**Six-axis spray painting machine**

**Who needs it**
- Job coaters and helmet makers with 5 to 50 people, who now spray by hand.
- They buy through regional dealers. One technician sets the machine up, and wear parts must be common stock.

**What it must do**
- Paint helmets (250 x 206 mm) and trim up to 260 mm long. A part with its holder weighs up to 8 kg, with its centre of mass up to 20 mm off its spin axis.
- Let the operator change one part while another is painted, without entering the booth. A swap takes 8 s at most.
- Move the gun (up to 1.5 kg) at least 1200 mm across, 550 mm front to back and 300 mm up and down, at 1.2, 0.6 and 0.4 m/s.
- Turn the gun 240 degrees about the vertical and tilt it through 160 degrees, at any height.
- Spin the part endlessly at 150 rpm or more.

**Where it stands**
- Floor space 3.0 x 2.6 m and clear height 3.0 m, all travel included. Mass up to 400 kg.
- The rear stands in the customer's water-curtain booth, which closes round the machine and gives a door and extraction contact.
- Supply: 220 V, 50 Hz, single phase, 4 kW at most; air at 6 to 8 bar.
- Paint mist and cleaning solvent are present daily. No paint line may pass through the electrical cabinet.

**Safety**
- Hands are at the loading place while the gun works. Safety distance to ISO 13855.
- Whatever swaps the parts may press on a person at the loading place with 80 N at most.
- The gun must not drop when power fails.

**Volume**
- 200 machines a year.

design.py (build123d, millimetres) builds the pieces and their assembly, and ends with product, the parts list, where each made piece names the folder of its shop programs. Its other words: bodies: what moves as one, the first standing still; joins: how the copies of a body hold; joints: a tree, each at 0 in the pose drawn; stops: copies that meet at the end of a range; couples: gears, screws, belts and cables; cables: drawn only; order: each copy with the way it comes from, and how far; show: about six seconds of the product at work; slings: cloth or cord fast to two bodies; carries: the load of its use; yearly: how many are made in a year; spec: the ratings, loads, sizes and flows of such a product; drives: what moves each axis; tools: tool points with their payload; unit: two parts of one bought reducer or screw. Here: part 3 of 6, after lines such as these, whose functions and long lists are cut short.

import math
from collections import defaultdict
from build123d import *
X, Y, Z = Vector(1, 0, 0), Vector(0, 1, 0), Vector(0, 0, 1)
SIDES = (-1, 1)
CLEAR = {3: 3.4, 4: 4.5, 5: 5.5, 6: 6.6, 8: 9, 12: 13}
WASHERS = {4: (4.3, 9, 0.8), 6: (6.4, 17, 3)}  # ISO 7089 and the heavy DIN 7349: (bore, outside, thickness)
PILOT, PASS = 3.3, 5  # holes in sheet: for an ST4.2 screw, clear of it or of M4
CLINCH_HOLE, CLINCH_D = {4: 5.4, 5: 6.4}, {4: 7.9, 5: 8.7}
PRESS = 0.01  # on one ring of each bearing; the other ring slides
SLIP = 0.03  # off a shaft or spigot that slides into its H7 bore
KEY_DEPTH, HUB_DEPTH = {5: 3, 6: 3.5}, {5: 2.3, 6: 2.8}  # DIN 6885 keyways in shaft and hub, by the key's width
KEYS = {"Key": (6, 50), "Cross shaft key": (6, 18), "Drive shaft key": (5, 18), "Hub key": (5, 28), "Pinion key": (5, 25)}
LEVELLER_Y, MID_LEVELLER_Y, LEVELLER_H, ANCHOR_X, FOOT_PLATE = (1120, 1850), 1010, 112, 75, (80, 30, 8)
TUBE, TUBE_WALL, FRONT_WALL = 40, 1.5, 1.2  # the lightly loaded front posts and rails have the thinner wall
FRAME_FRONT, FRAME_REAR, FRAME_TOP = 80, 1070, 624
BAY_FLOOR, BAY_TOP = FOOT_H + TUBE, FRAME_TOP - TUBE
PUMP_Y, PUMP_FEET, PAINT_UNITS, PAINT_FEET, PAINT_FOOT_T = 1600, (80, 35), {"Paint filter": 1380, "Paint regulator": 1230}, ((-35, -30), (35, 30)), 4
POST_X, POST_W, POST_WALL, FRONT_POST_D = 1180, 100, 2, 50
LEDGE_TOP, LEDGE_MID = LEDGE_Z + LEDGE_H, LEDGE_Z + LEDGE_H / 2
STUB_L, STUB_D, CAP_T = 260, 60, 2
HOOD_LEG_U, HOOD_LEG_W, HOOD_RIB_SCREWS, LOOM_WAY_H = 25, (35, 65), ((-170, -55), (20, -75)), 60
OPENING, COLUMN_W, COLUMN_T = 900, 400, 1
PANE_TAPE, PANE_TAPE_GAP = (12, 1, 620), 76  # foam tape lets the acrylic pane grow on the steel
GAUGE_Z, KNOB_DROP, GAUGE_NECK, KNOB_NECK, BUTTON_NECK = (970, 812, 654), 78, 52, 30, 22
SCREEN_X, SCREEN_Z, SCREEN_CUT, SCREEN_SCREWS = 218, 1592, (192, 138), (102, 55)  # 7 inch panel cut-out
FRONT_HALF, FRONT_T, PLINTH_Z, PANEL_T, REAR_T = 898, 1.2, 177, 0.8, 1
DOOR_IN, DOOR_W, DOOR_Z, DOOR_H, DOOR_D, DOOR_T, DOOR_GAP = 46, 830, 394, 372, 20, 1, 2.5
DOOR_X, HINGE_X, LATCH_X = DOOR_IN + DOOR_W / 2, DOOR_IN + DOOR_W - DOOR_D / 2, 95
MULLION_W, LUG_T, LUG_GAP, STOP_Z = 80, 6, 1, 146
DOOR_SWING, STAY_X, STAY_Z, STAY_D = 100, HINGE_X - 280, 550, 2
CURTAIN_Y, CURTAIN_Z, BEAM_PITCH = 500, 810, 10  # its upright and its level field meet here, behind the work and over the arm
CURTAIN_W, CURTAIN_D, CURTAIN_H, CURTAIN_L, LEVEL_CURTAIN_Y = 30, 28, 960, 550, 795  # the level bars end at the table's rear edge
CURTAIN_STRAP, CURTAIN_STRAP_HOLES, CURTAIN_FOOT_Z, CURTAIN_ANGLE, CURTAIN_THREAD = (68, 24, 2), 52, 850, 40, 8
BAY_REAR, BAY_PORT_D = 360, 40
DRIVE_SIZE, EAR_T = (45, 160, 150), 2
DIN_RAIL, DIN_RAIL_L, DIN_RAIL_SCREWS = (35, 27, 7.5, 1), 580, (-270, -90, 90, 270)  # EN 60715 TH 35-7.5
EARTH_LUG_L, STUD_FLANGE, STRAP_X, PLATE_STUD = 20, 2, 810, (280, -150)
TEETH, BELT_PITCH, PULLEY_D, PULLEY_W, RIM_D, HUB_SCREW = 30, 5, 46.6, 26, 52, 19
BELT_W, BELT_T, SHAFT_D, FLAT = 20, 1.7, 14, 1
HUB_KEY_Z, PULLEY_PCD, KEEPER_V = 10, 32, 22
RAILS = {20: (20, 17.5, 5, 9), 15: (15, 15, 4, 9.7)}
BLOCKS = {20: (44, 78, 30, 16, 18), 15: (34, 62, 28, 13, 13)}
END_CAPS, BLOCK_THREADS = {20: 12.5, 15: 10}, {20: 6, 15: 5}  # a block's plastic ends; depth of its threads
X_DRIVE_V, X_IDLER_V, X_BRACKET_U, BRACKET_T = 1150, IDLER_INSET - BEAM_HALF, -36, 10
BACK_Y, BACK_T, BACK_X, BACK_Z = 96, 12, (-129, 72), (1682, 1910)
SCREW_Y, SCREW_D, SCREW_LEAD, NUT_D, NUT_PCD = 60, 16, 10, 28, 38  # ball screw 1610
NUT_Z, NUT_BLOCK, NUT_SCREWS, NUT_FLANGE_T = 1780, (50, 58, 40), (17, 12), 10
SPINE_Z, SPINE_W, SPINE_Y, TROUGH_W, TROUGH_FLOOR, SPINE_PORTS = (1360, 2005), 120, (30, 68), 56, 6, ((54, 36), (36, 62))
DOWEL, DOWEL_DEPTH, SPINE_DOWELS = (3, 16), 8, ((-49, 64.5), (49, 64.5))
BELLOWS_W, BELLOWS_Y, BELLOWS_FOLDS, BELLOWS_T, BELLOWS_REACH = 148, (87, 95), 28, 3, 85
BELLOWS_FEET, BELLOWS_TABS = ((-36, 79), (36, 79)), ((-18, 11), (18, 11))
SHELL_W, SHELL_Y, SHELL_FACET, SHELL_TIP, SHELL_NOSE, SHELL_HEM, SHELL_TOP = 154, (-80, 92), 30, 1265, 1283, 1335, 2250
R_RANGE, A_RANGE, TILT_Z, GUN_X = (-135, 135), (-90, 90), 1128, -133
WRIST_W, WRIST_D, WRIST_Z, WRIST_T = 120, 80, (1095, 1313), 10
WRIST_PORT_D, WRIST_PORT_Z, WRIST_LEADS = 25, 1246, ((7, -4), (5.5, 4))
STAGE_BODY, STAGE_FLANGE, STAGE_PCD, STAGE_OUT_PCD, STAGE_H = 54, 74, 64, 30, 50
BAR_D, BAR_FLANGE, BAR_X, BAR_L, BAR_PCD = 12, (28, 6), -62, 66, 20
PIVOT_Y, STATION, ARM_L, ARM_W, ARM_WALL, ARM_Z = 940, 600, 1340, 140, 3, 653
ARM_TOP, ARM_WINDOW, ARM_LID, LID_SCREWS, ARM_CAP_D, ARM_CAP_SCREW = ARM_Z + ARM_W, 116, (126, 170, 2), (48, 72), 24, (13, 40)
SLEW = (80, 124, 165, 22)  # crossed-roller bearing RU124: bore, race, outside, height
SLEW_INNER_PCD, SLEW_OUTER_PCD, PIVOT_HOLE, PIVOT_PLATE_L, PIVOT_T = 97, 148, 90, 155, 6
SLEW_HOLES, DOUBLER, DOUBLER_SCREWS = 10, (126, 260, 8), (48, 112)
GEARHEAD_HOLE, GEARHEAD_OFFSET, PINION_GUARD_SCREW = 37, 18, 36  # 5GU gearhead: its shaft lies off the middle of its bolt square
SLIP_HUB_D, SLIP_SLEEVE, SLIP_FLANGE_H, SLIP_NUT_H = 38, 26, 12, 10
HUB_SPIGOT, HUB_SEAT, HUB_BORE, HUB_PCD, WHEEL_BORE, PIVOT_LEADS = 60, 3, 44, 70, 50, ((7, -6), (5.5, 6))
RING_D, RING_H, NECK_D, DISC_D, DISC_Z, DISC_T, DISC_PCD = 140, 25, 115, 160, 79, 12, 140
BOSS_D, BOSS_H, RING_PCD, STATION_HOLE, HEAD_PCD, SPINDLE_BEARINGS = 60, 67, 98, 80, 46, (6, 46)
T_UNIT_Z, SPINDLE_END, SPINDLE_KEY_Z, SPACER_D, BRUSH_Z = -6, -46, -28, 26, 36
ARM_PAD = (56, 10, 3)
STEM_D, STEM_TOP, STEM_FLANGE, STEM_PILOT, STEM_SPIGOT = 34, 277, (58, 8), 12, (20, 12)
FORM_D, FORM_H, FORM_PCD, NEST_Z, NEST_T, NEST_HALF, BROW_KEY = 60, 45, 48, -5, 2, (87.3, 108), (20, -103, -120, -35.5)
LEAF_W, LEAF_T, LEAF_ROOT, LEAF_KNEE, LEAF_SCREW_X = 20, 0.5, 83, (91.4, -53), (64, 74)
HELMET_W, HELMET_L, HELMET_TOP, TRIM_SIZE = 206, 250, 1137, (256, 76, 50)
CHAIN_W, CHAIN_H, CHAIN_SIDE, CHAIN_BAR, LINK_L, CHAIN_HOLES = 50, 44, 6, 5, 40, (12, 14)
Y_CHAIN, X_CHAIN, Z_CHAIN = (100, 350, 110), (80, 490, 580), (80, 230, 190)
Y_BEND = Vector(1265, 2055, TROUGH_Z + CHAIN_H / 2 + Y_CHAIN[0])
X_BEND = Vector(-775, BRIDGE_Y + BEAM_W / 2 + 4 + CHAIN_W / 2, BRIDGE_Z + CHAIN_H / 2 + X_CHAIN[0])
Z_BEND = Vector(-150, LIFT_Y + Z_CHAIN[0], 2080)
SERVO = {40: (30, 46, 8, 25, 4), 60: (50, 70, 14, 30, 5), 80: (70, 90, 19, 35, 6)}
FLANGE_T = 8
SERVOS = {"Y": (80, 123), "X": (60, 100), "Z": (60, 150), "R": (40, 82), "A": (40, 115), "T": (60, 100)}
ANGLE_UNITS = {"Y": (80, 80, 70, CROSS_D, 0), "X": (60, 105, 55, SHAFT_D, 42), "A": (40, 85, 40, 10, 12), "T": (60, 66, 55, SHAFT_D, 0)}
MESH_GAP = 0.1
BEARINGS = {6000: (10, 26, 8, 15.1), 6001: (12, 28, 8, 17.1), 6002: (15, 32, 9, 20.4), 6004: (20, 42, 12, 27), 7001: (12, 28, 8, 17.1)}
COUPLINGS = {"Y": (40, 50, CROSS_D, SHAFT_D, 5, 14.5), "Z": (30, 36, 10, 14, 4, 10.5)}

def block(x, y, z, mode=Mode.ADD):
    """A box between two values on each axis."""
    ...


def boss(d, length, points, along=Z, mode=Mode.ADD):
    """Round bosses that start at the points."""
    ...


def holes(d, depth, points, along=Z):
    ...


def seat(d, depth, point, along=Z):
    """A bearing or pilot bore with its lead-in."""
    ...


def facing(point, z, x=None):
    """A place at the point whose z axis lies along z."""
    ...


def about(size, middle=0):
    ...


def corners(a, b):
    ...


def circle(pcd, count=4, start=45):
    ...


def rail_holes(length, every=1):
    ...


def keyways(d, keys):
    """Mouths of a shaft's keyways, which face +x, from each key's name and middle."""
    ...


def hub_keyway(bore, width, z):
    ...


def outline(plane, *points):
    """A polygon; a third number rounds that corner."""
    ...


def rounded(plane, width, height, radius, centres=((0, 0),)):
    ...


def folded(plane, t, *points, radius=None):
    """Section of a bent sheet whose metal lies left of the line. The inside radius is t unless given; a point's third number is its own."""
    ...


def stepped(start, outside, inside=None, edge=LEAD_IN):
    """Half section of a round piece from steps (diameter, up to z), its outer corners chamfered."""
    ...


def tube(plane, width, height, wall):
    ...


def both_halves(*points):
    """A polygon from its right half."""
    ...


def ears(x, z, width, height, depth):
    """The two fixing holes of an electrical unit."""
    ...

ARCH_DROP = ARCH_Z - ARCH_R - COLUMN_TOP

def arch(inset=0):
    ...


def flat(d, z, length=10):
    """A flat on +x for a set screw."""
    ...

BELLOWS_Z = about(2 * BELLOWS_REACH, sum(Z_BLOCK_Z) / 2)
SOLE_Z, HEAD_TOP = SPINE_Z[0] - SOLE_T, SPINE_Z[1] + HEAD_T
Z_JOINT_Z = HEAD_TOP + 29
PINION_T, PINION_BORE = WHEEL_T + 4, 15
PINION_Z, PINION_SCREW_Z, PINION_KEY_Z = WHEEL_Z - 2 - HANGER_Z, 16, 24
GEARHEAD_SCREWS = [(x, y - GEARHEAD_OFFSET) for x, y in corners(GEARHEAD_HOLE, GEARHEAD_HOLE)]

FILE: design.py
def make_exchange_arm():
    stations = about(2 * STATION)
    with BuildPart() as arm:
        extrude(tube(Plane.XZ, ARM_W, ARM_W, ARM_WALL), ARM_L / 2, both=True)
        top, floor = ARM_W / 2, -ARM_W / 2
        holes(ARM_WINDOW, ARM_WALL, [(0, 0, top)], -Z)
        holes(PILOT, ARM_WALL, [(x, y, top) for x, y in corners(*LID_SCREWS)], -Z)
        holes(STATION_HOLE, ARM_WALL, [(0, y, top) for y in stations], -Z)
        holes(CLINCH_HOLE[5], ARM_WALL, [(x, v + y, top) for v in stations for x, y in circle(RING_PCD)], -Z)
        holes(HUB_SPIGOT, ARM_WALL, [(0, 0, floor)])
        holes(CLEAR[5], ARM_WALL, [(x, y, floor) for x, y in circle(SLEW_INNER_PCD, SLEW_HOLES, 0)])
        holes(CLEAR[5], ARM_WALL, [(x, y, floor) for x, y in corners(*DOUBLER_SCREWS)])
        holes(CLEAR[4], ARM_W, [(-ARM_W / 2, y, z) for y, z in corners(ARM_L / 2 - ARM_CAP_SCREW[0], ARM_CAP_SCREW[1])], X)
    return arm.part


def make_arm_doubler():
    """Spreads the pivot's moment over the arm's floor."""
    width, length, t = DOUBLER
    with BuildPart() as doubler:
        extrude(rounded(Plane.XY, width, length, 8), t)
        holes(HUB_BORE, t, [(0, 0)])
        holes(CLEAR[5], t, circle(SLEW_INNER_PCD, SLEW_HOLES, 0))
        holes(5, t, corners(*DOUBLER_SCREWS))
    return doubler.part


def make_arm_cap():
    half = ARM_W / 2 - ARM_WALL - 0.25
    with BuildPart() as cap:
        extrude(folded(Plane.XY, CAP_T, (-half, ARM_CAP_D), (-half, 0), (half, 0), (half, ARM_CAP_D)), half - ARM_WALL, both=True)
        block(about(2 * half - 5 * CAP_T), (0, CAP_T), about(2 * half - 0.6))
        holes(PILOT, 2 * half, [(-half, ARM_CAP_SCREW[0], s * ARM_CAP_SCREW[1]) for s in SIDES], X)
    return cap.part


def make_arm_pad():
    with BuildPart() as pad:
        extrude(rounded(Plane.XY, *ARM_PAD[:2], 2), ARM_PAD[2])
    return pad.part


def make_arm_lid():
    with BuildPart() as lid:
        extrude(rounded(Plane.XY, *ARM_LID[:2], 8), ARM_LID[2])
        holes(PASS, ARM_LID[2], corners(*LID_SCREWS))
    return lid.part


def make_spindle_housing():
    """Its foot takes the reducer's pilot. z runs from the top of the arm, as on the spindle, its spacer and the labyrinth cap."""
    (_, outside, width, _), (lower, upper), (pilot, pcd, *_) = BEARINGS[6004], SPINDLE_BEARINGS, SERVO[60]
    with BuildPart() as housing:
        revolve(stepped(T_UNIT_Z, [(STATION_HOLE - 0.1, 0), (RING_D, RING_H), (BOSS_D, BOSS_H)],
                        [(pilot, lower - 1), (outside, lower + width + 0.1), (outside - 6, upper), (outside, BOSS_H)]))
        holes(CLEAR[5], RING_H - T_UNIT_Z, [(x, y, RING_H) for x, y in circle(RING_PCD) + circle(pcd)], -Z)
        holes(8, BOSS_D / 2, [(0, 0, BRUSH_Z)], X)
    return housing.part


CAP_WALL, DISC_SPIGOT, SPINDLE_THREAD = 3, 24, (-4, 4)
HEAD_Z = DISC_Z - CAP_WALL
SPINDLE_KEYS = (("Hub key", SPINDLE_KEY_Z),)


def make_spindle():
    shoulder = SPINDLE_BEARINGS[1] + BEARINGS[6004][2]
    with BuildPart() as spindle:
        outside = [(SHAFT_D - SLIP, SPINDLE_THREAD[0]), (20, SPINDLE_THREAD[1] + 1), (20 + PRESS, shoulder), (25, BOSS_H + 1), (56, HEAD_Z)]
        revolve(stepped(SPINDLE_END, outside, [(0, HEAD_Z - 4), (DISC_SPIGOT, HEAD_Z)]))
        relief = SPINDLE_THREAD[1] + 2.5
        revolve(stepped(SPINDLE_THREAD[1], [(22, relief)], [(18.4, relief)], 0), mode=Mode.SUBTRACT)
        holes(5, HEAD_Z - BOSS_H, [(x, y, HEAD_Z) for x, y in circle(HEAD_PCD)], -Z)
        extrude(keyways(SHAFT_D, SPINDLE_KEYS), -KEY_DEPTH[5], mode=Mode.SUBTRACT)
    return spindle.part


def make_spindle_spacer():
    """Between the inner rings, so that neither the press nor the lock nut loads the balls."""
    (bore, _, width, _), (lower, upper) = BEARINGS[6004], SPINDLE_BEARINGS
    with BuildPart() as spacer:
        revolve(stepped(lower + width, [(SPACER_D, upper)], [(bore + 0.1, upper)]))
    return spacer.part


def make_labyrinth_cap():
    with BuildPart() as cap:
        revolve(stepped(RING_H + 2, [(NECK_D, DISC_Z)], [(NECK_D - 2 * CAP_WALL, HEAD_Z), (DISC_SPIGOT, DISC_Z)]))
        holes(CLEAR[5], CAP_WALL, [(x, y, HEAD_Z) for x, y in circle(HEAD_PCD)])
    return cap.part


def make_spindle_disc():
    with BuildPart() as disc:
        revolve(stepped(-CAP_WALL - 3, [(DISC_SPIGOT - SLIP, 0), (DISC_D, DISC_T)]))
        seat(STEM_PILOT, 2 * DISC_T, (0, 0, DISC_T), -Z)
        holes(CLEAR[5], DISC_T, circle(HEAD_PCD))
        holes(6, DISC_T, circle(DISC_PCD, 4, 0))
    return disc.part


STEM_L = STEM_TOP - DISC_Z - DISC_T


def make_work_stem():
    """Its flange and the flat on its spigot turn the work either way."""
    with BuildPart() as stem:
        revolve(stepped(-8, [(STEM_PILOT - 0.1, 0), STEM_FLANGE, (STEM_D, STEM_L), (STEM_SPIGOT[0] - 0.1, STEM_L + STEM_SPIGOT[1])], edge=1))
        holes(CLEAR[5], STEM_FLANGE[1], circle(HEAD_PCD))
        flat(STEM_SPIGOT[0], STEM_L + STEM_SPIGOT[1] / 2 + 1, STEM_SPIGOT[1])
    return stem.part


def make_head_form():
    """Carries the helmet by the crown of its liner"""
    with BuildPart() as form:
        revolve(stepped(NEST_Z, [(FORM_D, FORM_H)], [(STEM_D + 1, 0), (STEM_SPIGOT[0], FORM_H)], 1))
        holes(6, FORM_D / 2, [(0, 0, STEM_SPIGOT[1] / 2)], Y)
        holes(4, 10, [(x, y, NEST_Z) for x, y in circle(FORM_PCD)])
    return form.part


def make_helmet_nest():
    """The oval centres and turns the helmet. Its tongue lies under the brow, and keeps a reversed helmet from seating"""
    (width, root, tip, z), under = BROW_KEY, NEST_Z - NEST_T
    with BuildPart() as nest:
        with BuildSketch(Plane.XY.offset(under)):
            Ellipse(*NEST_HALF)
        extrude(amount=NEST_T)
        block(about(2 * NEST_HALF[0]), (tip, root + 4 * NEST_T), (under, NEST_Z), Mode.SUBTRACT)
        extrude(folded(Plane.YZ, NEST_T, (root + 4 * NEST_T, NEST_Z), (root, NEST_Z), (root, z), (tip, z)), width / 2, both=True)
        holes(STEM_D + 2, NEST_T, [(0, 0, under)])
        holes(CLEAR[4], NEST_T, [(x, y, under) for x, y in circle(FORM_PCD)] + [(s * x, 0, under) for s in SIDES for x in LEAF_SCREW_X])
    return nest.part


def make_helmet_spring():
    """One of two leaves that hang from the nest and press on the helmet's inside with 5 N; free, it is bent 5 degrees further out"""
    (x, z), top = LEAF_KNEE, NEST_Z - NEST_T
    with BuildPart() as leaf:
        section = folded(Plane.XZ, LEAF_T, (x - 4, z - 10), LEAF_KNEE, (LEAF_ROOT, top), (LEAF_SCREW_X[0] - 6, top), radius=5 * LEAF_T)
        extrude(section, LEAF_W / 2, both=True)
        holes(CLEAR[4], LEAF_T, [(u, 0, top) for u in LEAF_SCREW_X], -Z)
    return leaf.part


# ---------------------------------------------------------------- bought: fasteners and bearings

# By thread: (cap head, button head, button height, key)
HEADS = {3: (5.5, 5.7, 1.65, 2.5), 4: (7, 7.6, 2.2, 3), 5: (8.5, 9.5, 2.75, 4), 6: (10, 10.5, 3.3, 5)}


def hexagon(flats, z0, z1, mode=Mode.ADD):
    with BuildSketch(Plane.XY.offset(z0)) as sketch:
        RegularPolygon(flats / 2, 6, major_radius=False)
    extrude(sketch.sketch, z1 - z0, mode=mode)


def make_cap_screw(d, length):
    with BuildPart() as screw:
        revolve(stepped(-length, [(d, 0), (HEADS[d][0], d)], edge=0.4))
        hexagon(HEADS[d][3], 0.45 * d, d, Mode.SUBTRACT)
    return screw.part


def make_button_screw(d, length):
    _, head, height, key = HEADS[d]
    with BuildPart() as screw:
        revolve(outline(Plane.XZ, (0, -length), (d / 2, -length), (d / 2, 0), (head / 2, 0), (0.45 * head, 0.4 * height), (0.4 * d, height), (0, height)))
        hexagon(key - 1, 0.4 * height, height, Mode.SUBTRACT)
    return screw.part


def make_sunk_screw(d, length):
    head = 2.24 * d
    with BuildPart() as screw:
        revolve(outline(Plane.XZ, (0, -length), (d / 2, -length), (d / 2, (d - head) / 2), (head / 2, 0), (0, 0)))
        hexagon(HEADS[d][3] - 1, -0.4 * d, 0, Mode.SUBTRACT)
    return screw.part


def make_set_screw(d, length):
    with BuildPart() as screw:
        revolve(stepped(-length, [(d, 0)], edge=0.6))
        hexagon(d / 2, -3, 0, Mode.SUBTRACT)
    return screw.part


def make_sheet_screw(length):
    with BuildPart() as screw:
        revolve(outline(Plane.XZ, (0, -length), (0.4, -length), (2.1, 3.4 - length), (2.1, 0), (4, 0), (4, 2), (2.6, 3.5), (0, 3.5)))
        for x, y in ((4, 1), (1, 4)):
            block(about(x), about(y), (1.6, 3.5), Mode.SUBTRACT)
    return screw.part


def make_nut(d, flats, height):
    with BuildPart() as nut:
        hexagon(flats, 0, height)
        holes(d, height, [(0, 0)])
    return nut.part


def make_levelling_foot():
    """Its lug takes an M12 floor anchor."""
    with BuildPart() as foot:
        revolve(outline(Plane.XZ, (0, 0), (40, 0), (40, 4), (12, 14), (6, 14), (6, LEVELLER_H), (0, LEVELLER_H)))
        hexagon(8, LEVELLER_H, LEVELLER_H + 8)
        extrude(rounded(Plane.XY, ANCHOR_X + 18, 36, 16, [(-ANCHOR_X / 2 - 9, 0)]), 4)
        holes(CLEAR[12], 4, [(-ANCHOR_X, 0)])
    return foot.part


def make_stop_bolt():
    """Its pad's face is on z = 0."""
    with BuildPart() as bolt:
        revolve(stepped(-39, [(10, -5), (13, 0)]))
        hexagon(14, -9, -4)
    return bolt.part


def make_dowel():
    with BuildPart() as dowel:
        revolve(stepped(0, [(DOWEL[0] + PRESS, DOWEL[1])], edge=0.3))
    return dowel.part


def make_earthing_brush():
    """z runs outward from the spindle's axis."""
    with BuildPart() as brush:
        revolve(stepped(SPACER_D / 2, [(4, BOSS_D / 2 - 10), (8, BOSS_D / 2)], edge=0))
        hexagon(10, BOSS_D / 2, BOSS_D / 2 + 8)
    return brush.part

STAY_ENDS = (Vector(0, DOOR_T + STUD_FLANGE + STAY_D / 2, STAY_Z), Vector(0, FRAME_FRONT + TUBE / 2, BAY_TOP - STUD_FLANGE - STAY_D / 2))


def make_door_stay():
    """Hangs in a loop between door and top rail. It is taut at the end of the swing, 4 degrees before the door meets the front panel."""
    (door, rail), hinge, r = STAY_ENDS, Vector(HINGE_X - STAY_X, DOOR_D / 2), 25
    length = round((hinge + (door - hinge).rotate(Axis.Z, DOOR_SWING) - rail).length)
    low, up = (door.Z + rail.Z + rail.Y - door.Y - 3 * (2 - math.pi / 2) * r - length) / 2, door.Y + 2 * r + 10
    with BuildPart() as stay:
        with BuildLine(Plane.YZ) as path:
            FilletPolyline((door.Y, door.Z - 5), (door.Y, low), (up, low), (up, rail.Z), (rail.Y - 5, rail.Z), radius=r)
        with BuildSketch(Plane(door - Z * 5)):
            Circle(0.4 * STAY_D)
        sweep(path=path.wire())
        for eye, axis in zip(STAY_ENDS, (Y, Z)):
            boss(13, STAY_D, [eye - axis * STAY_D / 2], axis)
            holes(WASHERS[6][0], STAY_D, [eye - axis * STAY_D / 2], axis)
    return stay.part


def make_weld_stud():
    with BuildPart() as stud:
        revolve(stepped(0, [(13, STUD_FLANGE), (6, 12)], edge=0))
    return stud.part


def make_door_pad():
    with BuildPart() as pad:
        boss(10, 2, [(0, 0)], -Z)
    return pad.part


def make_pane_tape():
    width, t, length = PANE_TAPE
    with BuildPart() as tape:
        block(about(width), (0, t), about(length))
    return tape.part


def make_ring(bore, outside, height):
    with BuildPart() as ring:
        revolve(stepped(0, [(outside, height)], [(bore, height)], 0))
    return ring.part


def make_clinch_nut(d):
    with BuildPart() as nut:
        revolve(stepped(-0.9, [(CLINCH_HOLE[d], 0), (CLINCH_D[d], 2)], [(d, 2)], 0))
    return nut.part


def make_earth_lug():
    with BuildPart() as lug:
        add(make_ring(6.4, 12, 1))
        block((5, 12), about(5), (0, 1))
        boss(5, EARTH_LUG_L - 10, [(10, 0, 2.5)], X)
    return lug.part


def make_lock_nut(d):
    with BuildPart() as nut:
        revolve(stepped(0, [(d + 5, 1), (d + 10, 8)], [(d, 8)], 0))
        holes(4, 8, circle(d + 11))
    return nut.part


def make_e_clip():
    with BuildPart() as clip:
        add(make_ring(9, 18.5, 1.1))
        extrude(outline(Plane.XY, (0, -3.8), (10, -3.8), (10, 3.8), (0, 3.8)), 1.1, Z, mode=Mode.SUBTRACT)
    return clip.part


def make_key(name):
    width, length = KEYS[name]
    with BuildPart() as key:
        with BuildSketch():
            SlotOverall(length, width)
        extrude(amount=width)
    return key.part


def make_inner_ring(number):
    bore, _, width, shoulder = BEARINGS[number]
    return make_ring(bore, shoulder, width)


def make_outer_ring(number):
    _, outside, width, shoulder = BEARINGS[number]
    return make_ring(shoulder + 0.6, outside, width)


def make_slewing_inner_ring():
    bore, race, _, height = SLEW
    with BuildPart() as ring:
        revolve(stepped(0, [(race, 8), (race + 4, height - 8), (race, height)], [(bore, height)], 0))
        holes(5, height, circle(SLEW_INNER_PCD, SLEW_HOLES, 0))
    return ring.part


def make_slewing_outer_ring():
    _, race, outside, height = SLEW
    with BuildPart() as ring:
        revolve(stepped(0, [(outside, height)], [(race + 0.1, 7.95), (race + 4.1, height - 7.95), (race + 0.1, height)], 0))
        holes(CLEAR[5], height, circle(SLEW_OUTER_PCD, SLEW_HOLES, 0))
        holes(9.5, 5.5, [(x, y, height) for x, y in circle(SLEW_OUTER_PCD, SLEW_HOLES, 0)], -Z)
    return ring.part


def make_lip_seal():
    with BuildPart() as seal:
        revolve(outline(Plane.XZ, (19, 0), (21.02, 0), (21.02, 7), (14, 7), (12.5, 2), (14.5, 2), (15.5, 5.5), (19, 5.5)))
    return seal.part


def make_buffer(stud, d, height):
    with BuildPart() as buffer:
        revolve(stepped(-6, [(stud, 0), (d, height)]))
    return buffer.part


BELLOWS = {"Lower bellows": BELLOWS_Z[0] - SPINE_Z[0], "Upper bellows": SPINE_Z[1] - BELLOWS_Z[1]}  # lengths as they stand


def make_bellows(length):
    """A folding cover over the rails and the ball screw, from the lift's end to the carriage."""
    pitch = (length - 2 * BELLOWS_T) / (2 * BELLOWS_FOLDS)
    folds = [(BELLOWS_Y[k % 2], BELLOWS_T + k * pitch) for k in range(2 * BELLOWS_FOLDS + 1)]
    with BuildPart() as bellows:
        extrude(outline(Plane.YZ, *folds, *((y + 0.5, z) for y, z in folds[::-1])), BELLOWS_W / 2, both=True)
    return bellows.part


def make_bellows_foot():
    with BuildPart() as foot:
        block(about(BELLOWS_W), (BELLOWS_Y[0] - 13, SHELL_Y[1] - 1), (0, BELLOWS_T))
        holes(4, BELLOWS_T, BELLOWS_FEET)
    return foot.part


def make_bellows_flange():
    with BuildPart() as flange:
        block(about(BELLOWS_W), (BELLOWS_Y[0], BACK_Y), (-BELLOWS_T, 0))
        block(about(50), (BACK_Y - BELLOWS_T, BACK_Y), (0, 18))
        holes(4, BELLOWS_T, [(x, BACK_Y, z) for x, z in BELLOWS_TABS], -Y)
    return flange.part


# ---------------------------------------------------------------- bought: guides and transmissions


def rail_section(size, play=0):
    width, height, *_ = RAILS[size]
    half = width / 2 + play
    return outline(Plane.XZ, *both_halves((half, 0), (half, height - 11), (half - 2.5, height - 8.5), (half - 2.5, height - 7), (half, height - 4.5), (half, height + play)))


def make_rail(size, length):
    _, height, screw, floor = RAILS[size]
    with BuildPart() as rail:
        extrude(rail_section(size), length / 2, both=True)
        holes(CLEAR[screw], height, [(0, v) for v in rail_holes(length)])
        holes(HEADS[screw][0] + 1, height, [(0, v, floor) for v in rail_holes(length)])
    return rail.part


def make_rail_block(size):
    width, length, height, *pattern = BLOCKS[size]
    with BuildPart() as runner:
        block(about(width), about(length - 2 * END_CAPS[size]), (4.5, height))
        block(about(width - 1), about(length), (4.5, height - 1))
        extrude(rail_section(size, 0.04), length, both=True, mode=Mode.SUBTRACT)
        holes(RAILS[size][2], BLOCK_THREADS[size] + 1, [(u, v, height) for u, v in corners(*pattern)], -Z)
    return runner.part


def make_pulley():
    half = PULLEY_W / 2
    with BuildPart() as pulley:
        revolve(stepped(-half, [(RIM_D, 2 - half), (PULLEY_D, half - 2), (RIM_D, half), (32, half + 12)], [(SHAFT_D, half + 12)], 0))
        holes(3.1, PULLEY_W - 4, [(x, y, 2 - half) for x, y in circle(PULLEY_D - 1.3, TEETH, 0)])
        holes(5, 16, [(0, 0, HUB_SCREW)], X)
        hub_keyway(SHAFT_D, 5, (-half, half + 12))
        holes(4, 10, [(x, y, -half) for x, y in circle(PULLEY_PCD)])
    return pulley.part


def make_belt(centres):
    """The belt's back, from the origin along +y; its teeth lie in the pulleys' grooves"""
    with BuildPart() as belt:
        with BuildSketch(Plane.YZ):
            with Locations((centres / 2, 0)):
                SlotCenterToCenter(centres, PULLEY_D + 2 * BELT_T)
                SlotCenterToCenter(centres, PULLEY_D, mode=Mode.SUBTRACT)
        extrude(amount=BELT_W / 2, both=True)
    return belt.part


def clamp_screws(axis):
    """Where the heads of a coupling's two clamp screws sit."""
    _, length, _, _, screw, arm = COUPLINGS[axis]
    return [Vector(screw, arm, s * length / 4) for s in SIDES]


def make_coupling(axis):
    """Each hub is slit toward +y, and a screw across the slit draws it shut."""
    outside, length, first, second, screw, _ = COUPLINGS[axis]
    with BuildPart() as coupling:
        revolve(stepped(-length / 2, [(outside, -3), (outside - 4, 3), (outside, length / 2)], [(first, -1), (8, 1), (second, length / 2)]))
        for s, bore, key in zip(SIDES, (first, second), (6, 5)):
            block(about(1.5), (0, outside), (s, s * length), Mode.SUBTRACT)
            if axis == "Y":
                hub_keyway(bore, key, (s, s * length))
        holes(HEADS[screw][0] + 0.5, outside, clamp_screws(axis), X)
        holes(CLEAR[screw], screw, clamp_screws(axis), -X)
        holes(screw, outside, clamp_screws(axis), -X)
    return coupling.part


def make_ball_screw():
    """z runs from the top of the sole."""
    top, neck = HEAD_TOP - SPINE_Z[0], Z_JOINT_Z - SPINE_Z[0]
    with BuildPart() as screw:
        revolve(stepped(-9, [(10 + PRESS, 0), (14, 4), (SCREW_D, top - 2 * BEARINGS[7001][2]), (12, top + 10), (10, neck - 2)]))
    return screw.part


def make_ball_nut():
    with BuildPart() as nut:
        revolve(stepped(-42, [(NUT_D - SLIP, 0), (48, NUT_FLANGE_T)], [(SCREW_D + 0.1, NUT_FLANGE_T)]))
        block(about(48), about(40), (-42, NUT_FLANGE_T), Mode.INTERSECT)
        holes(CLEAR[5], NUT_FLANGE_T, circle(NUT_PCD))
    return nut.part


CHAIN_END_HOLES = [(-CHAIN_HOLES[1], s * CHAIN_HOLES[0], z) for s in SIDES for z in (-CHAIN_H / 2, CHAIN_H / 2 - CHAIN_BAR)]


def make_chain_end():
    """End link of a drag chain; the loom leaves it toward +x."""
    with BuildPart() as link:
        extrude(outline(Plane.XZ, (0, -CHAIN_H / 2), (0, CHAIN_H / 2), (-LINK_L, CHAIN_H / 2, 10), (-LINK_L, -CHAIN_H / 2, 10)), CHAIN_W / 2, both=True)
        block((-LINK_L, 0), about(CHAIN_W - 2 * CHAIN_SIDE), about(CHAIN_H - 2 * CHAIN_BAR), Mode.SUBTRACT)
        block((-LINK_L, 12 - LINK_L), about(CHAIN_W - 2 * CHAIN_SIDE), about(CHAIN_H), Mode.SUBTRACT)
        holes(10, CHAIN_W, [(12 - LINK_L, -CHAIN_W / 2, 0)], Y)
        holes(4, CHAIN_BAR, CHAIN_END_HOLES)
    return link.part


# ---------------------------------------------------------------- bought: motors and reducers


def sockets(frame, length):
    """Where the leads leave a servo's power and encoder plugs, which are drawn as one with their sockets"""
    return [Vector(frame / 2 + 12, 0, back - length) for back in (45, 15)]


def make_servo(frame, length):
    """The flange lies on z = 0 and the shaft points up."""
    pilot, pcd, shaft, _, screw = SERVO[frame]
    with BuildPart() as case:
        extrude(rounded(Plane.XY, frame, frame, 3), 28 - length)
        extrude(rounded(Plane.XY, frame - 4, frame - 4, 3), -length)
        holes(HEADS[screw][0] + 7, length, [(x, y, -FLANGE_T) for x, y in circle(pcd + 5)], -Z)
        boss(pilot - SLIP, 2.5, [(0, 0)])
        boss(14, 16, sockets(frame, length), -X)
        holes(CLEAR[screw], FLANGE_T, circle(pcd), -Z)
        holes(shaft + 0.1, length - 10, [(0, 0, 2.5)], -Z)
        holes(frame / 2 + 1, 0.4 * length + 2, [(0, 0, -15)], -Z)
    return case.part


def make_rotor(frame, length):
    _, _, shaft, reach, _ = SERVO[frame]
    with BuildPart() as rotor:
        revolve(stepped(10 - length, [(shaft, -16 - 0.4 * length), (frame / 2, -16), (shaft, reach)]))
        flat(shaft, reach - 8, 16)
    return rotor.part


def motor_seat(frame, at, depth):
    """Pilot bore, room for the input shaft and tapped holes for a servo."""
    pilot, pcd, shaft, _, screw = SERVO[frame]
    into = -Plane(at).z_dir
    holes(pilot, 3, [at.position], into)
    holes(shaft + 10.1, depth, [at.position], into)
    holes(shaft + 14.2, 8.2, [at.position + into * 7.9], into)
    holes(screw, 10, [(at * Pos(x, y)).position for x, y in circle(pcd)], into)


def make_reducer_input(frame, depth):
    """Input hub and first pinion, under the motor's face; its bore takes the flat of the shaft."""
    _, _, shaft, reach, _ = SERVO[frame]
    with BuildPart() as hub:
        revolve(stepped(-depth, [(shaft + 10, -16), (shaft + 14, -8), (shaft + 10, -4)], [(0, -reach - 1), (shaft + SLIP, -4)]))
        block((shaft / 2 - FLAT, shaft / 2 + 1), about(shaft), (-reach - 1, 14 - reach))
    return hub.part


def angle_unit(axis):
    """The motor's face, the output wheel's hub and the length of the input shaft."""
    frame, length, reach, shaft, out = ANGLE_UNITS[axis]
    core = shaft + (4 if out else 10)
    return facing((reach, 0, frame / 2 - length), X), core, reach - core / 2 - MESH_GAP


def make_angle_case(axis):
    frame, length, reach, _, out = ANGLE_UNITS[axis]
    pilot, pcd, _, _, screw = SERVO[min(frame, 60)]
    face, core, _ = angle_unit(axis)
    with BuildPart() as case:
        extrude(rounded(Plane(face), frame, frame, 3), -reach - frame / 2)
        if length > frame:
            if out:
                boss(frame - 2, length - frame, [(0, 0)], -Z)
            extrude(rounded(Plane.XY, frame, frame, 3), -min(14, length - frame))
            boss(pilot - SLIP, 3, [(0, 0)])
        holes(core + 10.2, 6.2, [(0, 0, -20.1)])
        holes(screw, 12, circle(pcd), -Z)
        holes(core + 0.1, length - 5 if out else length + 3, [(0, 0, 3)], -Z)
        motor_seat(frame, face, reach - core / 4)
    return case.part


X_UNIT_KEYS = (("Hub key", -X_BRACKET_U - HUB_KEY_Z),)


def make_angle_output(axis):
    """A keyed shaft on X, a flange on A, and a hollow shaft on Y and T."""
    _, length, _, shaft, out = ANGLE_UNITS[axis]
    core = angle_unit(axis)[1]
    wheel = [(core, -20), (core + 10, -14)]
    with BuildPart() as output:
        if axis == "X":
            revolve(stepped(9 - length, [*wheel, (core, 3), (shaft, out)]))
            extrude(keyways(shaft, X_UNIT_KEYS), -KEY_DEPTH[5], mode=Mode.SUBTRACT)
        elif axis == "A":
            revolve(stepped(9 - length, [*wheel, (core, 3.5), (BAR_FLANGE[0], out)], [(0, out - 3), (shaft, out)]))
            holes(4, 7.5, [(x, y, out) for x, y in circle(BAR_PCD)], -Z)
        else:
            revolve(stepped(-length, [*wheel, (core, -1)], [(shaft + SLIP * (axis == "Y"), -1)]))
            hub_keyway(shaft, 6 if axis == "Y" else 5, (-length, 0))
    return output.part


R_FACE, R_INPUT, STAGE_DROP = Pos(0, 0, STAGE_H), 29, SOLE_Z - WRIST_Z[1]


def make_r_reducer_case():
    with BuildPart() as case:
        revolve(stepped(-20, [(STAGE_BODY - 2, -FLANGE_T), (STAGE_FLANGE, 0), (STAGE_BODY - SLIP, STAGE_H)], [(30.1, 0), (16.1, STAGE_H)]))
        holes(CLEAR[4], FLANGE_T, circle(STAGE_PCD), -Z)
        motor_seat(40, R_FACE, R_INPUT + 0.5)
    return case.part


def make_r_reducer_output():
    with BuildPart() as output:
        revolve(stepped(-STAGE_DROP - 3, [(16 - SLIP, -STAGE_DROP), (44, -20.2), (30, -0.2), (16, STAGE_H - R_INPUT - MESH_GAP)]))
        holes(4, 8, [(x, y, -STAGE_DROP) for x, y in circle(STAGE_OUT_PCD)])
    return output.part


GEARHEAD_L, GEARHEAD_SHAFT = 58, 38


def make_gear_motor():
    """Its origin is on the output shaft."""
    middle = (0, -GEARHEAD_OFFSET)
    with BuildPart() as motor:
        extrude(rounded(Plane.XY, 90, 90, 6, [middle]), -GEARHEAD_L)
        boss(88, 190, [middle], -Z)
        boss(80, 230, [middle], -Z)
        boss(34, 3, [(0, 0)])
        block(about(50), (-75 - GEARHEAD_OFFSET, -40), (-150, -90))
        holes(CLEAR[6], GEARHEAD_L, GEARHEAD_SCREWS, -Z)
        holes(PINION_BORE + 0.1, 44, [(0, 0, 3)], -Z)
    return motor.part


def make_gear_motor_shaft():
    with BuildPart() as shaft:
        revolve(stepped(-40, [(PINION_BORE - PRESS, GEARHEAD_SHAFT)]))
        extrude(keyways(PINION_BORE, [("Pinion key", PINION_KEY_Z)]), -KEY_DEPTH[5], mode=Mode.SUBTRACT)
    return shaft.part


def make_slip_hub():
    """z runs from the lining on which the pinion lies."""
    top = PINION_T + SLIP_NUT_H + 1
    with BuildPart() as hub:
        revolve(stepped(-SLIP_FLANGE_H, [(SLIP_HUB_D, 0), (SLIP_SLEEVE - SLIP, PINION_T - 1), (SLIP_SLEEVE - 1, top)], [(PINION_BORE, top)]))
        hub_keyway(PINION_BORE, 5, (-SLIP_FLANGE_H, top))
        holes(4, SLIP_HUB_D / 2, [(0, 0, PINION_SCREW_Z - PINION_Z)], X)
    return hub.part


def make_slip_hub_nut():
    """Lining, disc springs and nut are drawn as one"""
    with BuildPart() as nut:
        add(make_nut(SLIP_SLEEVE - 1, 32, SLIP_NUT_H))
        add(make_ring(SLIP_SLEEVE - 1, SLIP_HUB_D, SLIP_NUT_H / 2))
    return nut.part


# ---------------------------------------------------------------- bought: gun, pump, instruments and electrics

GUN_W, GUN_PORTS = 44, corners(10, 11)
GUN_SCREW_X = BAR_X - BAR_L + 8 - GUN_X


def make_gun_body():
    """It sprays along +z; its ports are on -y, and the bar enters from +x."""
    with BuildPart() as gun:
        extrude(rounded(Plane.XY, GUN_W, GUN_W, 5), 20, both=True)
        revolve(outline(Plane.XZ, (0, -48), (18, -48), (18, 0), (21, 20), (16, 34), (0, 34)))
        boss(11, 14, [(x, -GUN_W / 2, z) for x, z in GUN_PORTS], -Y)
        holes(BAR_D, GUN_W / 2 - GUN_SCREW_X + 8, [(GUN_W / 2, 0, 0)], -X)
        holes(6, GUN_W / 2, [(GUN_SCREW_X, 0, 0)], -Y)
    return gun.part


def make_air_cap():
    with BuildPart() as cap:
        revolve(stepped(34, [(38, 46), (31, 51), (11, 52)], [(1.3, 52)]))
        for s in SIDES:
            extrude(outline(Plane.XZ, (s * 7, 50), (s * 14.5, 50), (s * 14.5, 64), (s * 11.5, 64)), 4, both=True)
        holes(3, 8, [(x, y, 36) for x, y in circle(39.5, 12)])
    return cap.part


def make_flow_knob():
    with BuildPart() as knob:
        revolve(stepped(-92, [(28, -80), (20, -74), (42, -54), (34, -48)], edge=1))
        hexagon(38, -54, -48)
        holes(2, 12, [(x, y, -92) for x, y in circle(28.5, 14)])
    return knob.part


PUMP_PORTS = {"out": Vector(0, 0, 185), "in": Vector(0, -40, 24), "air": Vector(0, -52, 95)}


def make_pump():
    with BuildPart() as pump:
        extrude(rounded(Plane.XY, 2 * PUMP_FEET[0] + 24, 2 * PUMP_FEET[1] + 24, 8), PAINT_FOOT_T)
        block(about(60), about(80), (60, 130))
        for s in SIDES:
            boss(120, 34, [(s * 28, 0, 95)], X * s)
            boss(26, 170, [(s * 46, 0, PAINT_FOOT_T)])
        for z in (24, 160):
            block(about(92), about(20), about(20, z))
        boss(14, 20, [PUMP_PORTS["out"]], -Z)
        boss(14, 36, [PUMP_PORTS["in"], PUMP_PORTS["air"]], Y)
        holes(PASS, PAINT_FOOT_T, corners(*PUMP_FEET))
    return pump.part


PAINT_PORT_R, PAINT_PORT_Z = 44, 40


def make_paint_unit(ports, *steps):
    """A round body on a foot, with hose fittings toward the ports."""
    with BuildPart() as unit:
        extrude(rounded(Plane.XY, 90, 80, 8), PAINT_FOOT_T)
        revolve(stepped(1, steps, edge=1))
        for way in ports:
            boss(14, PAINT_PORT_R, [(0, 0, PAINT_PORT_Z)], way)
        holes(PASS, PAINT_FOOT_T, PAINT_FEET)
    return unit.part


def unit_case(width, height, depth, back=0):
    """An electrical or pneumatic unit with its terminals at each end and a front plate."""
    block(about(width), about(height - 24), (back, depth))
    block(about(width - 4), about(height), (back, depth - 12))
    block(about(width - 12), about(height / 4, height / 6), (depth - 1, depth), Mode.SUBTRACT)


def make_unit(width, height, depth):
    """It is screwed down by two ears."""
    with BuildPart() as unit:
        unit_case(width, height, depth)
        block(about(16), about(height + 30), (0, EAR_T))
        holes(PASS, EAR_T, ears(0, 0, width, height, depth))
    return unit.part


def make_rail_unit(width, height, depth):
    """It snaps over the lips of the DIN rail."""
    lips, _, top, t = DIN_RAIL
    with BuildPart() as unit:
        unit_case(width, height, depth, 2.5)
        block(about(width), about(lips - 1), (0, top), Mode.SUBTRACT)
        block(about(width), about(lips), (top - t, top), Mode.SUBTRACT)
    return unit.part


def make_din_rail():
    lips, web, top, t = DIN_RAIL
    with BuildPart() as rail:
        block(about(DIN_RAIL_L), about(web), (0, top))
        block(about(DIN_RAIL_L), about(lips), (top - t, top))
        block(about(DIN_RAIL_L), about(web - 2 * t), (t, top), Mode.SUBTRACT)
        holes(PASS, t, [(x, 0) for x in DIN_RAIL_SCREWS])
    return rail.part


def make_panel_part(neck, behind, *head):
    """A part with a threaded neck for a round hole: steps behind the panel's face and before it."""
    with BuildPart() as part:
        revolve(stepped(-behind, [(neck - 3, -14), (neck, 0), *head], edge=1))
    return part.part


def make_isolator():
    with BuildPart() as isolator:
        add(make_panel_part(BUTTON_NECK, 45, (48, 8)))
        extrude(rounded(Plane.XY, 10, 44, 3), 26)
    return isolator.part


def make_gauge():
    with BuildPart() as gauge:
        revolve(stepped(-36, [(10, -24), (GAUGE_NECK, 0), (60, 10)], [(0, 7), (44, 8), (42, 10)], 1))
    return gauge.part


def make_gauge_dial():
    with BuildPart() as dial:
        boss(44, 1, [(0, 0)])
        extrude(outline(Plane.XY, (-3, -5), (12, 12), (-5, -3)), 1.6, Z)
        with PolarLocations(17, 11, -45, 297):
            Box(4, 0.8, 2.4, mode=Mode.SUBTRACT)
        boss(44, 0.5, [(0, 0)])
    return dial.part


AIR_PORT, INLET_HEAD = (13.157, 1.337), 8  # G1/4


def make_air_filter():
    """Its outlet screws on the air inlet along z; its bowl hangs toward -y."""
    with BuildPart() as unit:
        block(about(40), about(40), (0, 40))
        boss(36, 110, [(0, 0, 20)], -Y)
        boss(8, 122, [(0, 0, 20)], -Y)
        boss(13, 46, [(0, 0, 26)], X)
        holes(AIR_PORT[0], 10, [(0, 0)])
    return unit.part


def make_regulator():
    with BuildPart() as regulator:
        block(about(40), about(40), (-46, 0))
        revolve(stepped(0, [(KNOB_NECK, 10), (KNOB_NECK - 2, 36)], edge=1))
        holes(4, 22, [(x, y, 14) for x, y in circle(KNOB_NECK, 8)])
        for s in SIDES:
            holes(AIR_PORT[0], 8, [(s * 20, 0, -29)], X * -s)
    return regulator.part


SCREEN_GLASS = (156, 88)


def make_touch_screen():
    with BuildPart() as screen:
        extrude(rounded(Plane.XY, 216, 148, 5), 7)
        block(about(SCREEN_CUT[0] - 2), about(SCREEN_CUT[1] - 2), (-34, 0))
        block(about(SCREEN_GLASS[0]), about(SCREEN_GLASS[1], 5), (5, 7), Mode.SUBTRACT)
        holes(4, 5.5, corners(*SCREEN_SCREWS))
    return screen.part


def make_display(width, height):
    with BuildPart() as display:
        block(about(width), about(height), (0, 1))
    return display.part


PENDANT, PENDANT_GLASS = (180, 210, 67), (140, 125)


def make_pendant():
    """Its face is on z = 0 and its foot on y = 0."""
    width, height, depth = PENDANT
    with BuildPart() as pendant:
        extrude(outline(Plane.XY, *both_halves((width / 2, 0, 12), (width / 2, height - 48, 12), (45, height - 44, 8), (40, height, 14))), 50, -Z)
        chamfer(pendant.edges().group_by(Axis.Z)[-1], 2)
        extrude(rounded(Plane.XY, 70, 120, 12, [(0, 64)]), -depth)
        block(about(PENDANT_GLASS[0]), about(PENDANT_GLASS[1], 86), (-2, 0), Mode.SUBTRACT)
    return pendant.part


def make_pendant_stop():
    with BuildPart() as button:
        revolve(stepped(0, [(18, 10), (32, 22)], edge=2))
    return button.part


def make_grommet(hole, t):
    with BuildPart() as grommet:
        revolve(stepped(-3, [(hole + 2, -t), (hole, 0), (hole + 6, 2)], [(hole - 6, 2)], 0))
    return grommet.part


def make_loom_grommet_strip():
    """Lines the loom's way out of the column."""
    with BuildPart() as strip:
        extrude(rounded(Plane.XY, CHAIN_W + 4, LOOM_WAY_H + 4, 8), 2, both=True)
        block(about(2 * CHAIN_W), about(2 * LOOM_WAY_H), about(COLUMN_T), Mode.SUBTRACT)
        extrude(rounded(Plane.XY, CHAIN_W, LOOM_WAY_H, 6), 2, both=True)
        extrude(rounded(Plane.XY, CHAIN_W - 4, LOOM_WAY_H - 4, 4), 2, both=True, mode=Mode.SUBTRACT)
    return strip.part


def make_edge_trim():
    """Grips the header's cut edge, which is at head height"""
    with BuildPart() as trim:
        extrude(arch(-8), 2, both=True)
        extrude(arch(-9), COLUMN_T / 2 - 0.1, both=True, mode=Mode.SUBTRACT)
        extrude(arch(), 2, both=True)
        extrude(arch(2), 2, both=True, mode=Mode.SUBTRACT)
        block(about(2 * OPENING - 40), about(4), (ARCH_DROP, 0), Mode.INTERSECT)
    return trim.part


def make_cable_sleeve():
    """Split; it grips the tilt servo's leads where they enter the wrist."""
    with BuildPart() as sleeve:
        revolve(stepped(-WRIST_T, [(WRIST_PORT_D + 1, 0), (WRIST_PORT_D + 5, 3)]))
        for d, x in WRIST_LEADS:
            holes(d, WRIST_T + 3, [(x, 0, -WRIST_T)])
    return sleeve.part


def make_pivot_sleeve():
    """Split; it grips the spindles' leads in the arm's floor, and they twist in the long drop below it."""
    with BuildPart() as sleeve:
        revolve(stepped(-DOUBLER[2], [(HUB_BORE + 1, 0), (HUB_BORE + 6, 3)]))
        for d, x in PIVOT_LEADS:
            holes(d, DOUBLER[2] + 3, [(x, s * x, -DOUBLER[2]) for s in SIDES])
    return sleeve.part


def make_gland():
    with BuildPart() as gland:
        revolve(stepped(-8, [(16, 0), (15.2, 5.5), (21.2, 20), (17, 25)]))
        hexagon(19, 0, 3.5)
        holes(10, 33, [(0, 0, -8)])
    return gland.part


def make_limit_switch(length):
    """Its face is on z = 0; the angled outlet of its lead is left off"""
    with BuildPart() as switch:
        revolve(stepped(-length, [(8, 0)]))
    return switch.part


CURTAIN_NUTS = {s: Vector(0, s * CURTAIN_W / 2, CURTAIN_FOOT_Z) for s in SIDES}
LEVEL_CURTAIN_NUTS = {s: Vector(-CURTAIN_D / 2, CURTAIN_Y + (CURTAIN_W + CURTAIN_ANGLE) / 2 - LEVEL_CURTAIN_Y, s * CURTAIN_W / 2) for s in SIDES}


def make_curtain_bar():
    """Emitter or receiver of the upright field; it looks toward -x, with a strap on its back and a slot nut in each side"""
    (width, height, t), back, foot = CURTAIN_STRAP, CURTAIN_D / 2, CURTAIN_Z - BEAM_PITCH / 2
    with BuildPart() as bar:
        extrude(rounded(Plane.XY.offset(foot), CURTAIN_D, CURTAIN_W, 3), CURTAIN_H)
        block((-back, 1 - back), about(CURTAIN_W / 2), (foot + 2, foot + CURTAIN_H - 2), Mode.SUBTRACT)
        block((back, back + t), about(width), about(height, LEDGE_MID))
        holes(PASS, t, [(back, y, LEDGE_MID) for y in about(CURTAIN_STRAP_HOLES)], X)
        for s, nut in CURTAIN_NUTS.items():
            holes(4, CURTAIN_THREAD, [nut], Y * -s)
    return bar.part


def make_level_curtain_bar():
    """Emitter or receiver of the level field; it looks toward -x, with a strap for the rear post and a slot nut above and below its front end"""
    (width, height, t), v = CURTAIN_STRAP, FRAME_REAR - POST_W / 2 - LEVEL_CURTAIN_Y
    with BuildPart() as bar:
        extrude(rounded(Plane.XZ, CURTAIN_D, CURTAIN_W, 3, [(-CURTAIN_D / 2, 0)]), CURTAIN_L / 2, both=True)
        block((-CURTAIN_D, 1 - CURTAIN_D), about(CURTAIN_L - 4), about(CURTAIN_W / 2), Mode.SUBTRACT)
        block((0, t), about(height, v), about(width))
        holes(PASS, t, [(0, v, z) for z in about(CURTAIN_STRAP_HOLES)], X)
        for s, nut in LEVEL_CURTAIN_NUTS.items():
            holes(4, CURTAIN_THREAD, [nut], Z * -s)
    return bar.part


def make_curtain_angle():
    """Holds the level bar's front end to the upright bar; its origin is in the corner between them"""
    t = CURTAIN_STRAP[2]
    with BuildPart() as angle:
        extrude(folded(Plane.YZ, t, (0, CURTAIN_ANGLE), (0, 0), (CURTAIN_ANGLE, 0)), CURTAIN_STRAP[1] / 2, both=True)
        holes(PASS, t, [(0, 0, CURTAIN_FOOT_Z - CURTAIN_Z - CURTAIN_W / 2)], Y)
        holes(PASS, t, [(0, CURTAIN_ANGLE / 2, 0)])
    return angle.part


LATCH_L, TONGUE_T, TONGUE_L = FRONT_T + DOOR_D + 0.1, 3, 68


def make_latch():
    with BuildPart() as latch:
        extrude(rounded(Plane.XY, 28, 82, 10, [(0, -8)]), 5)
        boss(BUTTON_NECK, LATCH_L - 0.2, [(0, 0)], -Z)
        holes(12.1, LATCH_L + 5, [(0, 0, 5)], -Z)
        holes(10, 2, [(0, -30, 5)], -Z)
    return latch.part


def make_latch_spindle():
    with BuildPart() as spindle:
        boss(12, LATCH_L + 6, [(0, 0, -LATCH_L)])
        extrude(rounded(Plane.XY.offset(5.1), 18, 46, 6, [(0, 6)]), 5)
        block(about(8), about(8), (0.2 - LATCH_L - TONGUE_T, 0))
        holes(5, 12, [(0, 0, -LATCH_L - TONGUE_T)])
    return spindle.part


def make_latch_tongue():
    with BuildPart() as tongue:
        extrude(rounded(Plane.XY, TONGUE_L + 10, 20, 6, [(5 - TONGUE_L / 2, 0)]), -TONGUE_T)
        block(about(8.1), about(8.1), (-TONGUE_T, 0), Mode.SUBTRACT)
    return tongue.part


def make_hinge_pin():
    with BuildPart() as pin:
        revolve(stepped(-LUG_T - 8, [(5, -LUG_T), (6, 0), (10, 4)]))
        hexagon(4, 1.5, 4, Mode.SUBTRACT)
    return pin.part


# ---------------------------------------------------------------- workpieces


def make_helmet():
    """z runs from the crown of its liner."""
    r, crown = HELMET_W / 2, HELMET_TOP - ARM_TOP - STEM_TOP - FORM_H

    def egg(inset):
        with BuildPart() as shape:
            with BuildSketch(Plane.YZ):
                with Locations((0, crown - r)):
                    Ellipse(HELMET_L / 2 - inset, r - inset)
                    Rectangle(HELMET_L, r, align=(Align.CENTER, Align.MIN), mode=Mode.SUBTRACT)
            revolve(axis=Axis((0, 0, crown - r), Y))
            if inset:
                block(about(HELMET_W), about(HELMET_L), (0, r), Mode.SUBTRACT)
        return shape.part

    with BuildPart() as helmet:
        add(egg(0))
        add(egg(10), mode=Mode.SUBTRACT)
        rim = outline(Plane.YZ, (-140, -76), (-55, -88, 60), (-20, -110, 40), (140, -110), (140, -200), (-140, -200))
        extrude(rim, HELMET_W, both=True, mode=Mode.SUBTRACT)
        extrude(rounded(Plane.XZ, 28, 8, 3, [(s * 48, -66) for s in SIDES]), HELMET_L, mode=Mode.SUBTRACT)
        extrude(rounded(Plane.XY.offset(-40), 10, 26, 4, [(s * 56, y) for s in SIDES for y in (-44, 0, 44)]), r, mode=Mode.SUBTRACT)
    return helmet.part


def make_trim_part():
    length, width, depth = TRIM_SIZE
    top = STEM_SPIGOT[1] + 5
    with BuildPart() as trim:
        side = both_halves((length / 2 - 16, top - depth), (length / 2, top - 12, 10), (length / 2 - 4, top, 6))
        extrude(outline(Plane.XZ, *side), width / 2, both=True)
        block(about(length - 38), about(width - 6), (top - depth, top - 3), Mode.SUBTRACT)
        lug = outline(Plane.XZ.offset(width / 2), (20, top - depth), (95, top - depth - 20), (103, top - depth - 45), (length / 2 - 17, top - depth))
        extrude(lug, 3, Y)
        revolve(stepped(0, [(STEM_D, top - 1)], [(STEM_SPIGOT[0], top - 3), (0, top - 1)], 0))
        block(about(STEM_SPIGOT[0]), (STEM_SPIGOT[0] / 2 - FLAT + 0.05, STEM_SPIGOT[0] / 2), (2, top - 1))
    return trim.part


# ---------------------------------------------------------------- putting it together

places, bodies, joins, order, plugs, lugs = defaultdict(list), defaultdict(list), [], [], {}, {}

class Bench:
    """Places copies in a frame of its own, and notes their body and their step in the order."""

    def __init__(self, body, at=Location(), steps=None, entry=None):
        self.body, self.at, self.steps, self.entry = body, at, [] if steps is None else steps, entry

    def on(self, at=Location(), body=None):
        """The same job, seen from another place or body."""
        return Bench(body or self.body, self.at * at, self.steps, self.entry)

    def reached(self, entry):
        """The same job inside a room: each piece first comes this way from outside."""
        return Bench(self.body, self.at, self.steps, entry)

    def aside(self, at=Location(), body=None):
        """A group that is built apart."""
        return Bench(body or self.body, self.at * at)

    def point(self, p):
        return (self.at * Pos(p)).position

    def way(self, v):
        return [round(c, 5) for c in self.point(v) - self.at.position]

    def copy(self, piece, at, body=None):
        places[piece].append(self.at * (at if isinstance(at, Location) else Pos(at)))
        bodies[body or self.body].append(name := f"{piece}-{len(places[piece])}")
        return name

    def step(self, names, way, travel):
        if isinstance(way, str):
            self.steps.append({"put": names, "in_place": way})
        elif isinstance(way, list):
            self.steps.append({"put": names, "path": [self.way(v) for v in way]})
        elif self.entry:
            self.steps.append({"put": names, "path": [self.way(way * travel), self.entry]})
        else:
            self.steps.append({"put": names, "from": self.way(way), "travel": travel})
        return names

    def put(self, piece, at, way, travel=100, body=None):
        return self.step([self.copy(piece, at, body)], way, travel)[0]

    def several(self, piece, ats, way, travel=100, body=None):
        return self.step([self.copy(piece, at, body) for at in ats], way, travel)

    def together(self, parts, way, travel=100):
        """The parts of one bought unit: (piece, place, body)."""
        return self.step([self.copy(*part) for part in parts], way, travel)

    def fit(self, name, group, way, travel=300):
        self.steps.append({"group": name, "steps": group.steps})
        self.step(["@" + name], way, travel)

    def screws(self, piece, points, out, body=None):
        length = float(piece.rpartition("x")[2])
        return self.several(piece, [facing(p, out) for p in points], out, length + 5, body)

    def bolts(self, points, out, grip):
        """M4 screws and nuts through thin sheets."""
        self.screws("Button screw M4x8", points, out)
        self.several("Nut M4", [facing(Vector(p) - out * grip, -out) for p in points], -out, 15)

    def bearing(self, number, at, way, inner_body, outer_body, travel=60):
        return self.together([(f"Inner ring {number}", at, inner_body), (f"Outer ring {number}", at, outer_body)], way, travel)

    def key(self, shaft, piece, z):
        """Goes into a keyway that faces +x."""
        self.put(piece, facing((shaft / 2 - KEY_DEPTH[KEYS[piece][0]], 0, z), X, Z), X, 30)

    def set_screw(self, piece, shaft, z):
        """Bears on a 5 mm key."""
        self.put(piece, facing((shaft / 2 - KEY_DEPTH[5] + 5 + float(piece.rpartition("x")[2]), 0, z), X), X, 30)

    def clamp(self, axis, coupling, hub, shaft):
        """Draws a coupling's first (0) or second (1) hub shut on its shaft."""
        screw = COUPLINGS[axis][4]
        self.screws(f"Cap screw M{screw}x{4 * screw - 4}", [clamp_screws(axis)[hub]], X)
        join("clamp", coupling, shaft)

    def servo(self, axis, face, toward, rotor_body=None):
        """Bolts a servo to a face, with its sockets toward one side."""
        (frame, length), kind = SERVOS[axis[0]], SERVO_NAMES[axis[0]]
        motor = self.on(facing(face.position, -Plane(face).z_dir, toward))
        keyed = HERE if rotor_body else motor.at.inverse() * self.at * face * Rot(180, 0, 0)
        parts = motor.together([(f"Servo {kind}", HERE, None), (f"Rotor {kind}", keyed, rotor_body or f"{axis} rotor")], -Z, 45)
        screw = f"Cap screw M{SERVO[frame][4]}x{80 if axis == 'Z' else 16}"
        motor.several(screw, [facing((x, y, -FLANGE_T), -Z) for x, y in circle(SERVO[frame][1])], -Z, length + 20)
        plugs[axis], motors[axis] = [motor.point(p) for p in sockets(frame, length)], parts

    def reducer(self, axis, face, output_body, way, turn=Location()):
        unit = f"{axis[0]} reducer"
        self.together([(f"{unit} case", HERE, None), (f"{unit} input", face, f"{axis} rotor"), (f"{unit} output", turn, output_body)], way, 200)

    def switches(self, faces, way, wall, path=None, piece="Limit switch"):
        """Limit switches that look along the way, each locked by a nut on the wall so far behind its face."""
        for p in faces:
            pair = self.aside(facing(p, way))
            name = pair.put(piece, HERE, Z)
            pair.put("Switch nut", facing((0, 0, -wall), -Z), -Z)
            self.fit(name.lower(), pair, path or -way, 60)

    def earth(self, name):
        """A lug on bare metal, on a stud along z."""
        for z, piece in enumerate(("Lock washer", "Earth lug", "Nut M6")):
            self.put(piece, (0, 0, z), Z, 40)
        lugs[name] = self.point((EARTH_LUG_L, 0, 3.5))

    def panel_part(self, piece, at, t, nut="Panel nut M22"):
        self.on(at).put(piece, HERE, Z)
        self.on(at).put(nut, facing((0, 0, -t), -Z), -Z, 60)


def join(kind, one, *others):
    joins.extend([one, other, kind] for other in others)


HERE, HALF_TURN, FLIP = Location(), Rot(0, 0, 180), Rot(0, 180, 0)
HAND = {-1: "left", 1: "right"}
SERVO_NAMES = {"Y": "750 W", "X": "400 W", "Z": "400 W brake", "R": "100 W", "A": "100 W brake", "T": "400 W"}
SPINDLES = {"T2": "front spindle", "T": "rear spindle"}
CURTAIN_ENDS = ("receiver", "emitter")
motors, stay_studs = {}, {}
shop = Bench("frame", steps=order)


def turned(s, turn=HALF_TURN):
    """A piece drawn for the right side is turned round for the left."""
    return HERE if s > 0 else turn


CHAINS = {"Y": (facing(Y_BEND, Z, -Y), *Y_CHAIN), "X": (Pos(X_BEND), *X_CHAIN), "Z": (facing(Z_BEND, -Y, -Z), *Z_CHAIN)}


def chain_end(axis, end):
    """Place of a chain's fixed (-1) or moving (1) end link."""
    bend, radius, *runs = CHAINS[axis]
    return bend * Pos(runs[end > 0], 0, end * radius)


def on_bulkhead(x, z, side):
    return Vector(x, BAY_REAR - PANEL_T / 2, z) + side * PANEL_T / 2


def stay_end(s, end, rise):
    """A place on the stud of a door's stay, on the door (0) or under the rail (1), so far from the stud's foot."""
    out = (Y, -Z)[end]
    return facing(STAY_ENDS[end] + X * s * STAY_X + out * (rise - STUD_FLANGE - STAY_D / 2), out)
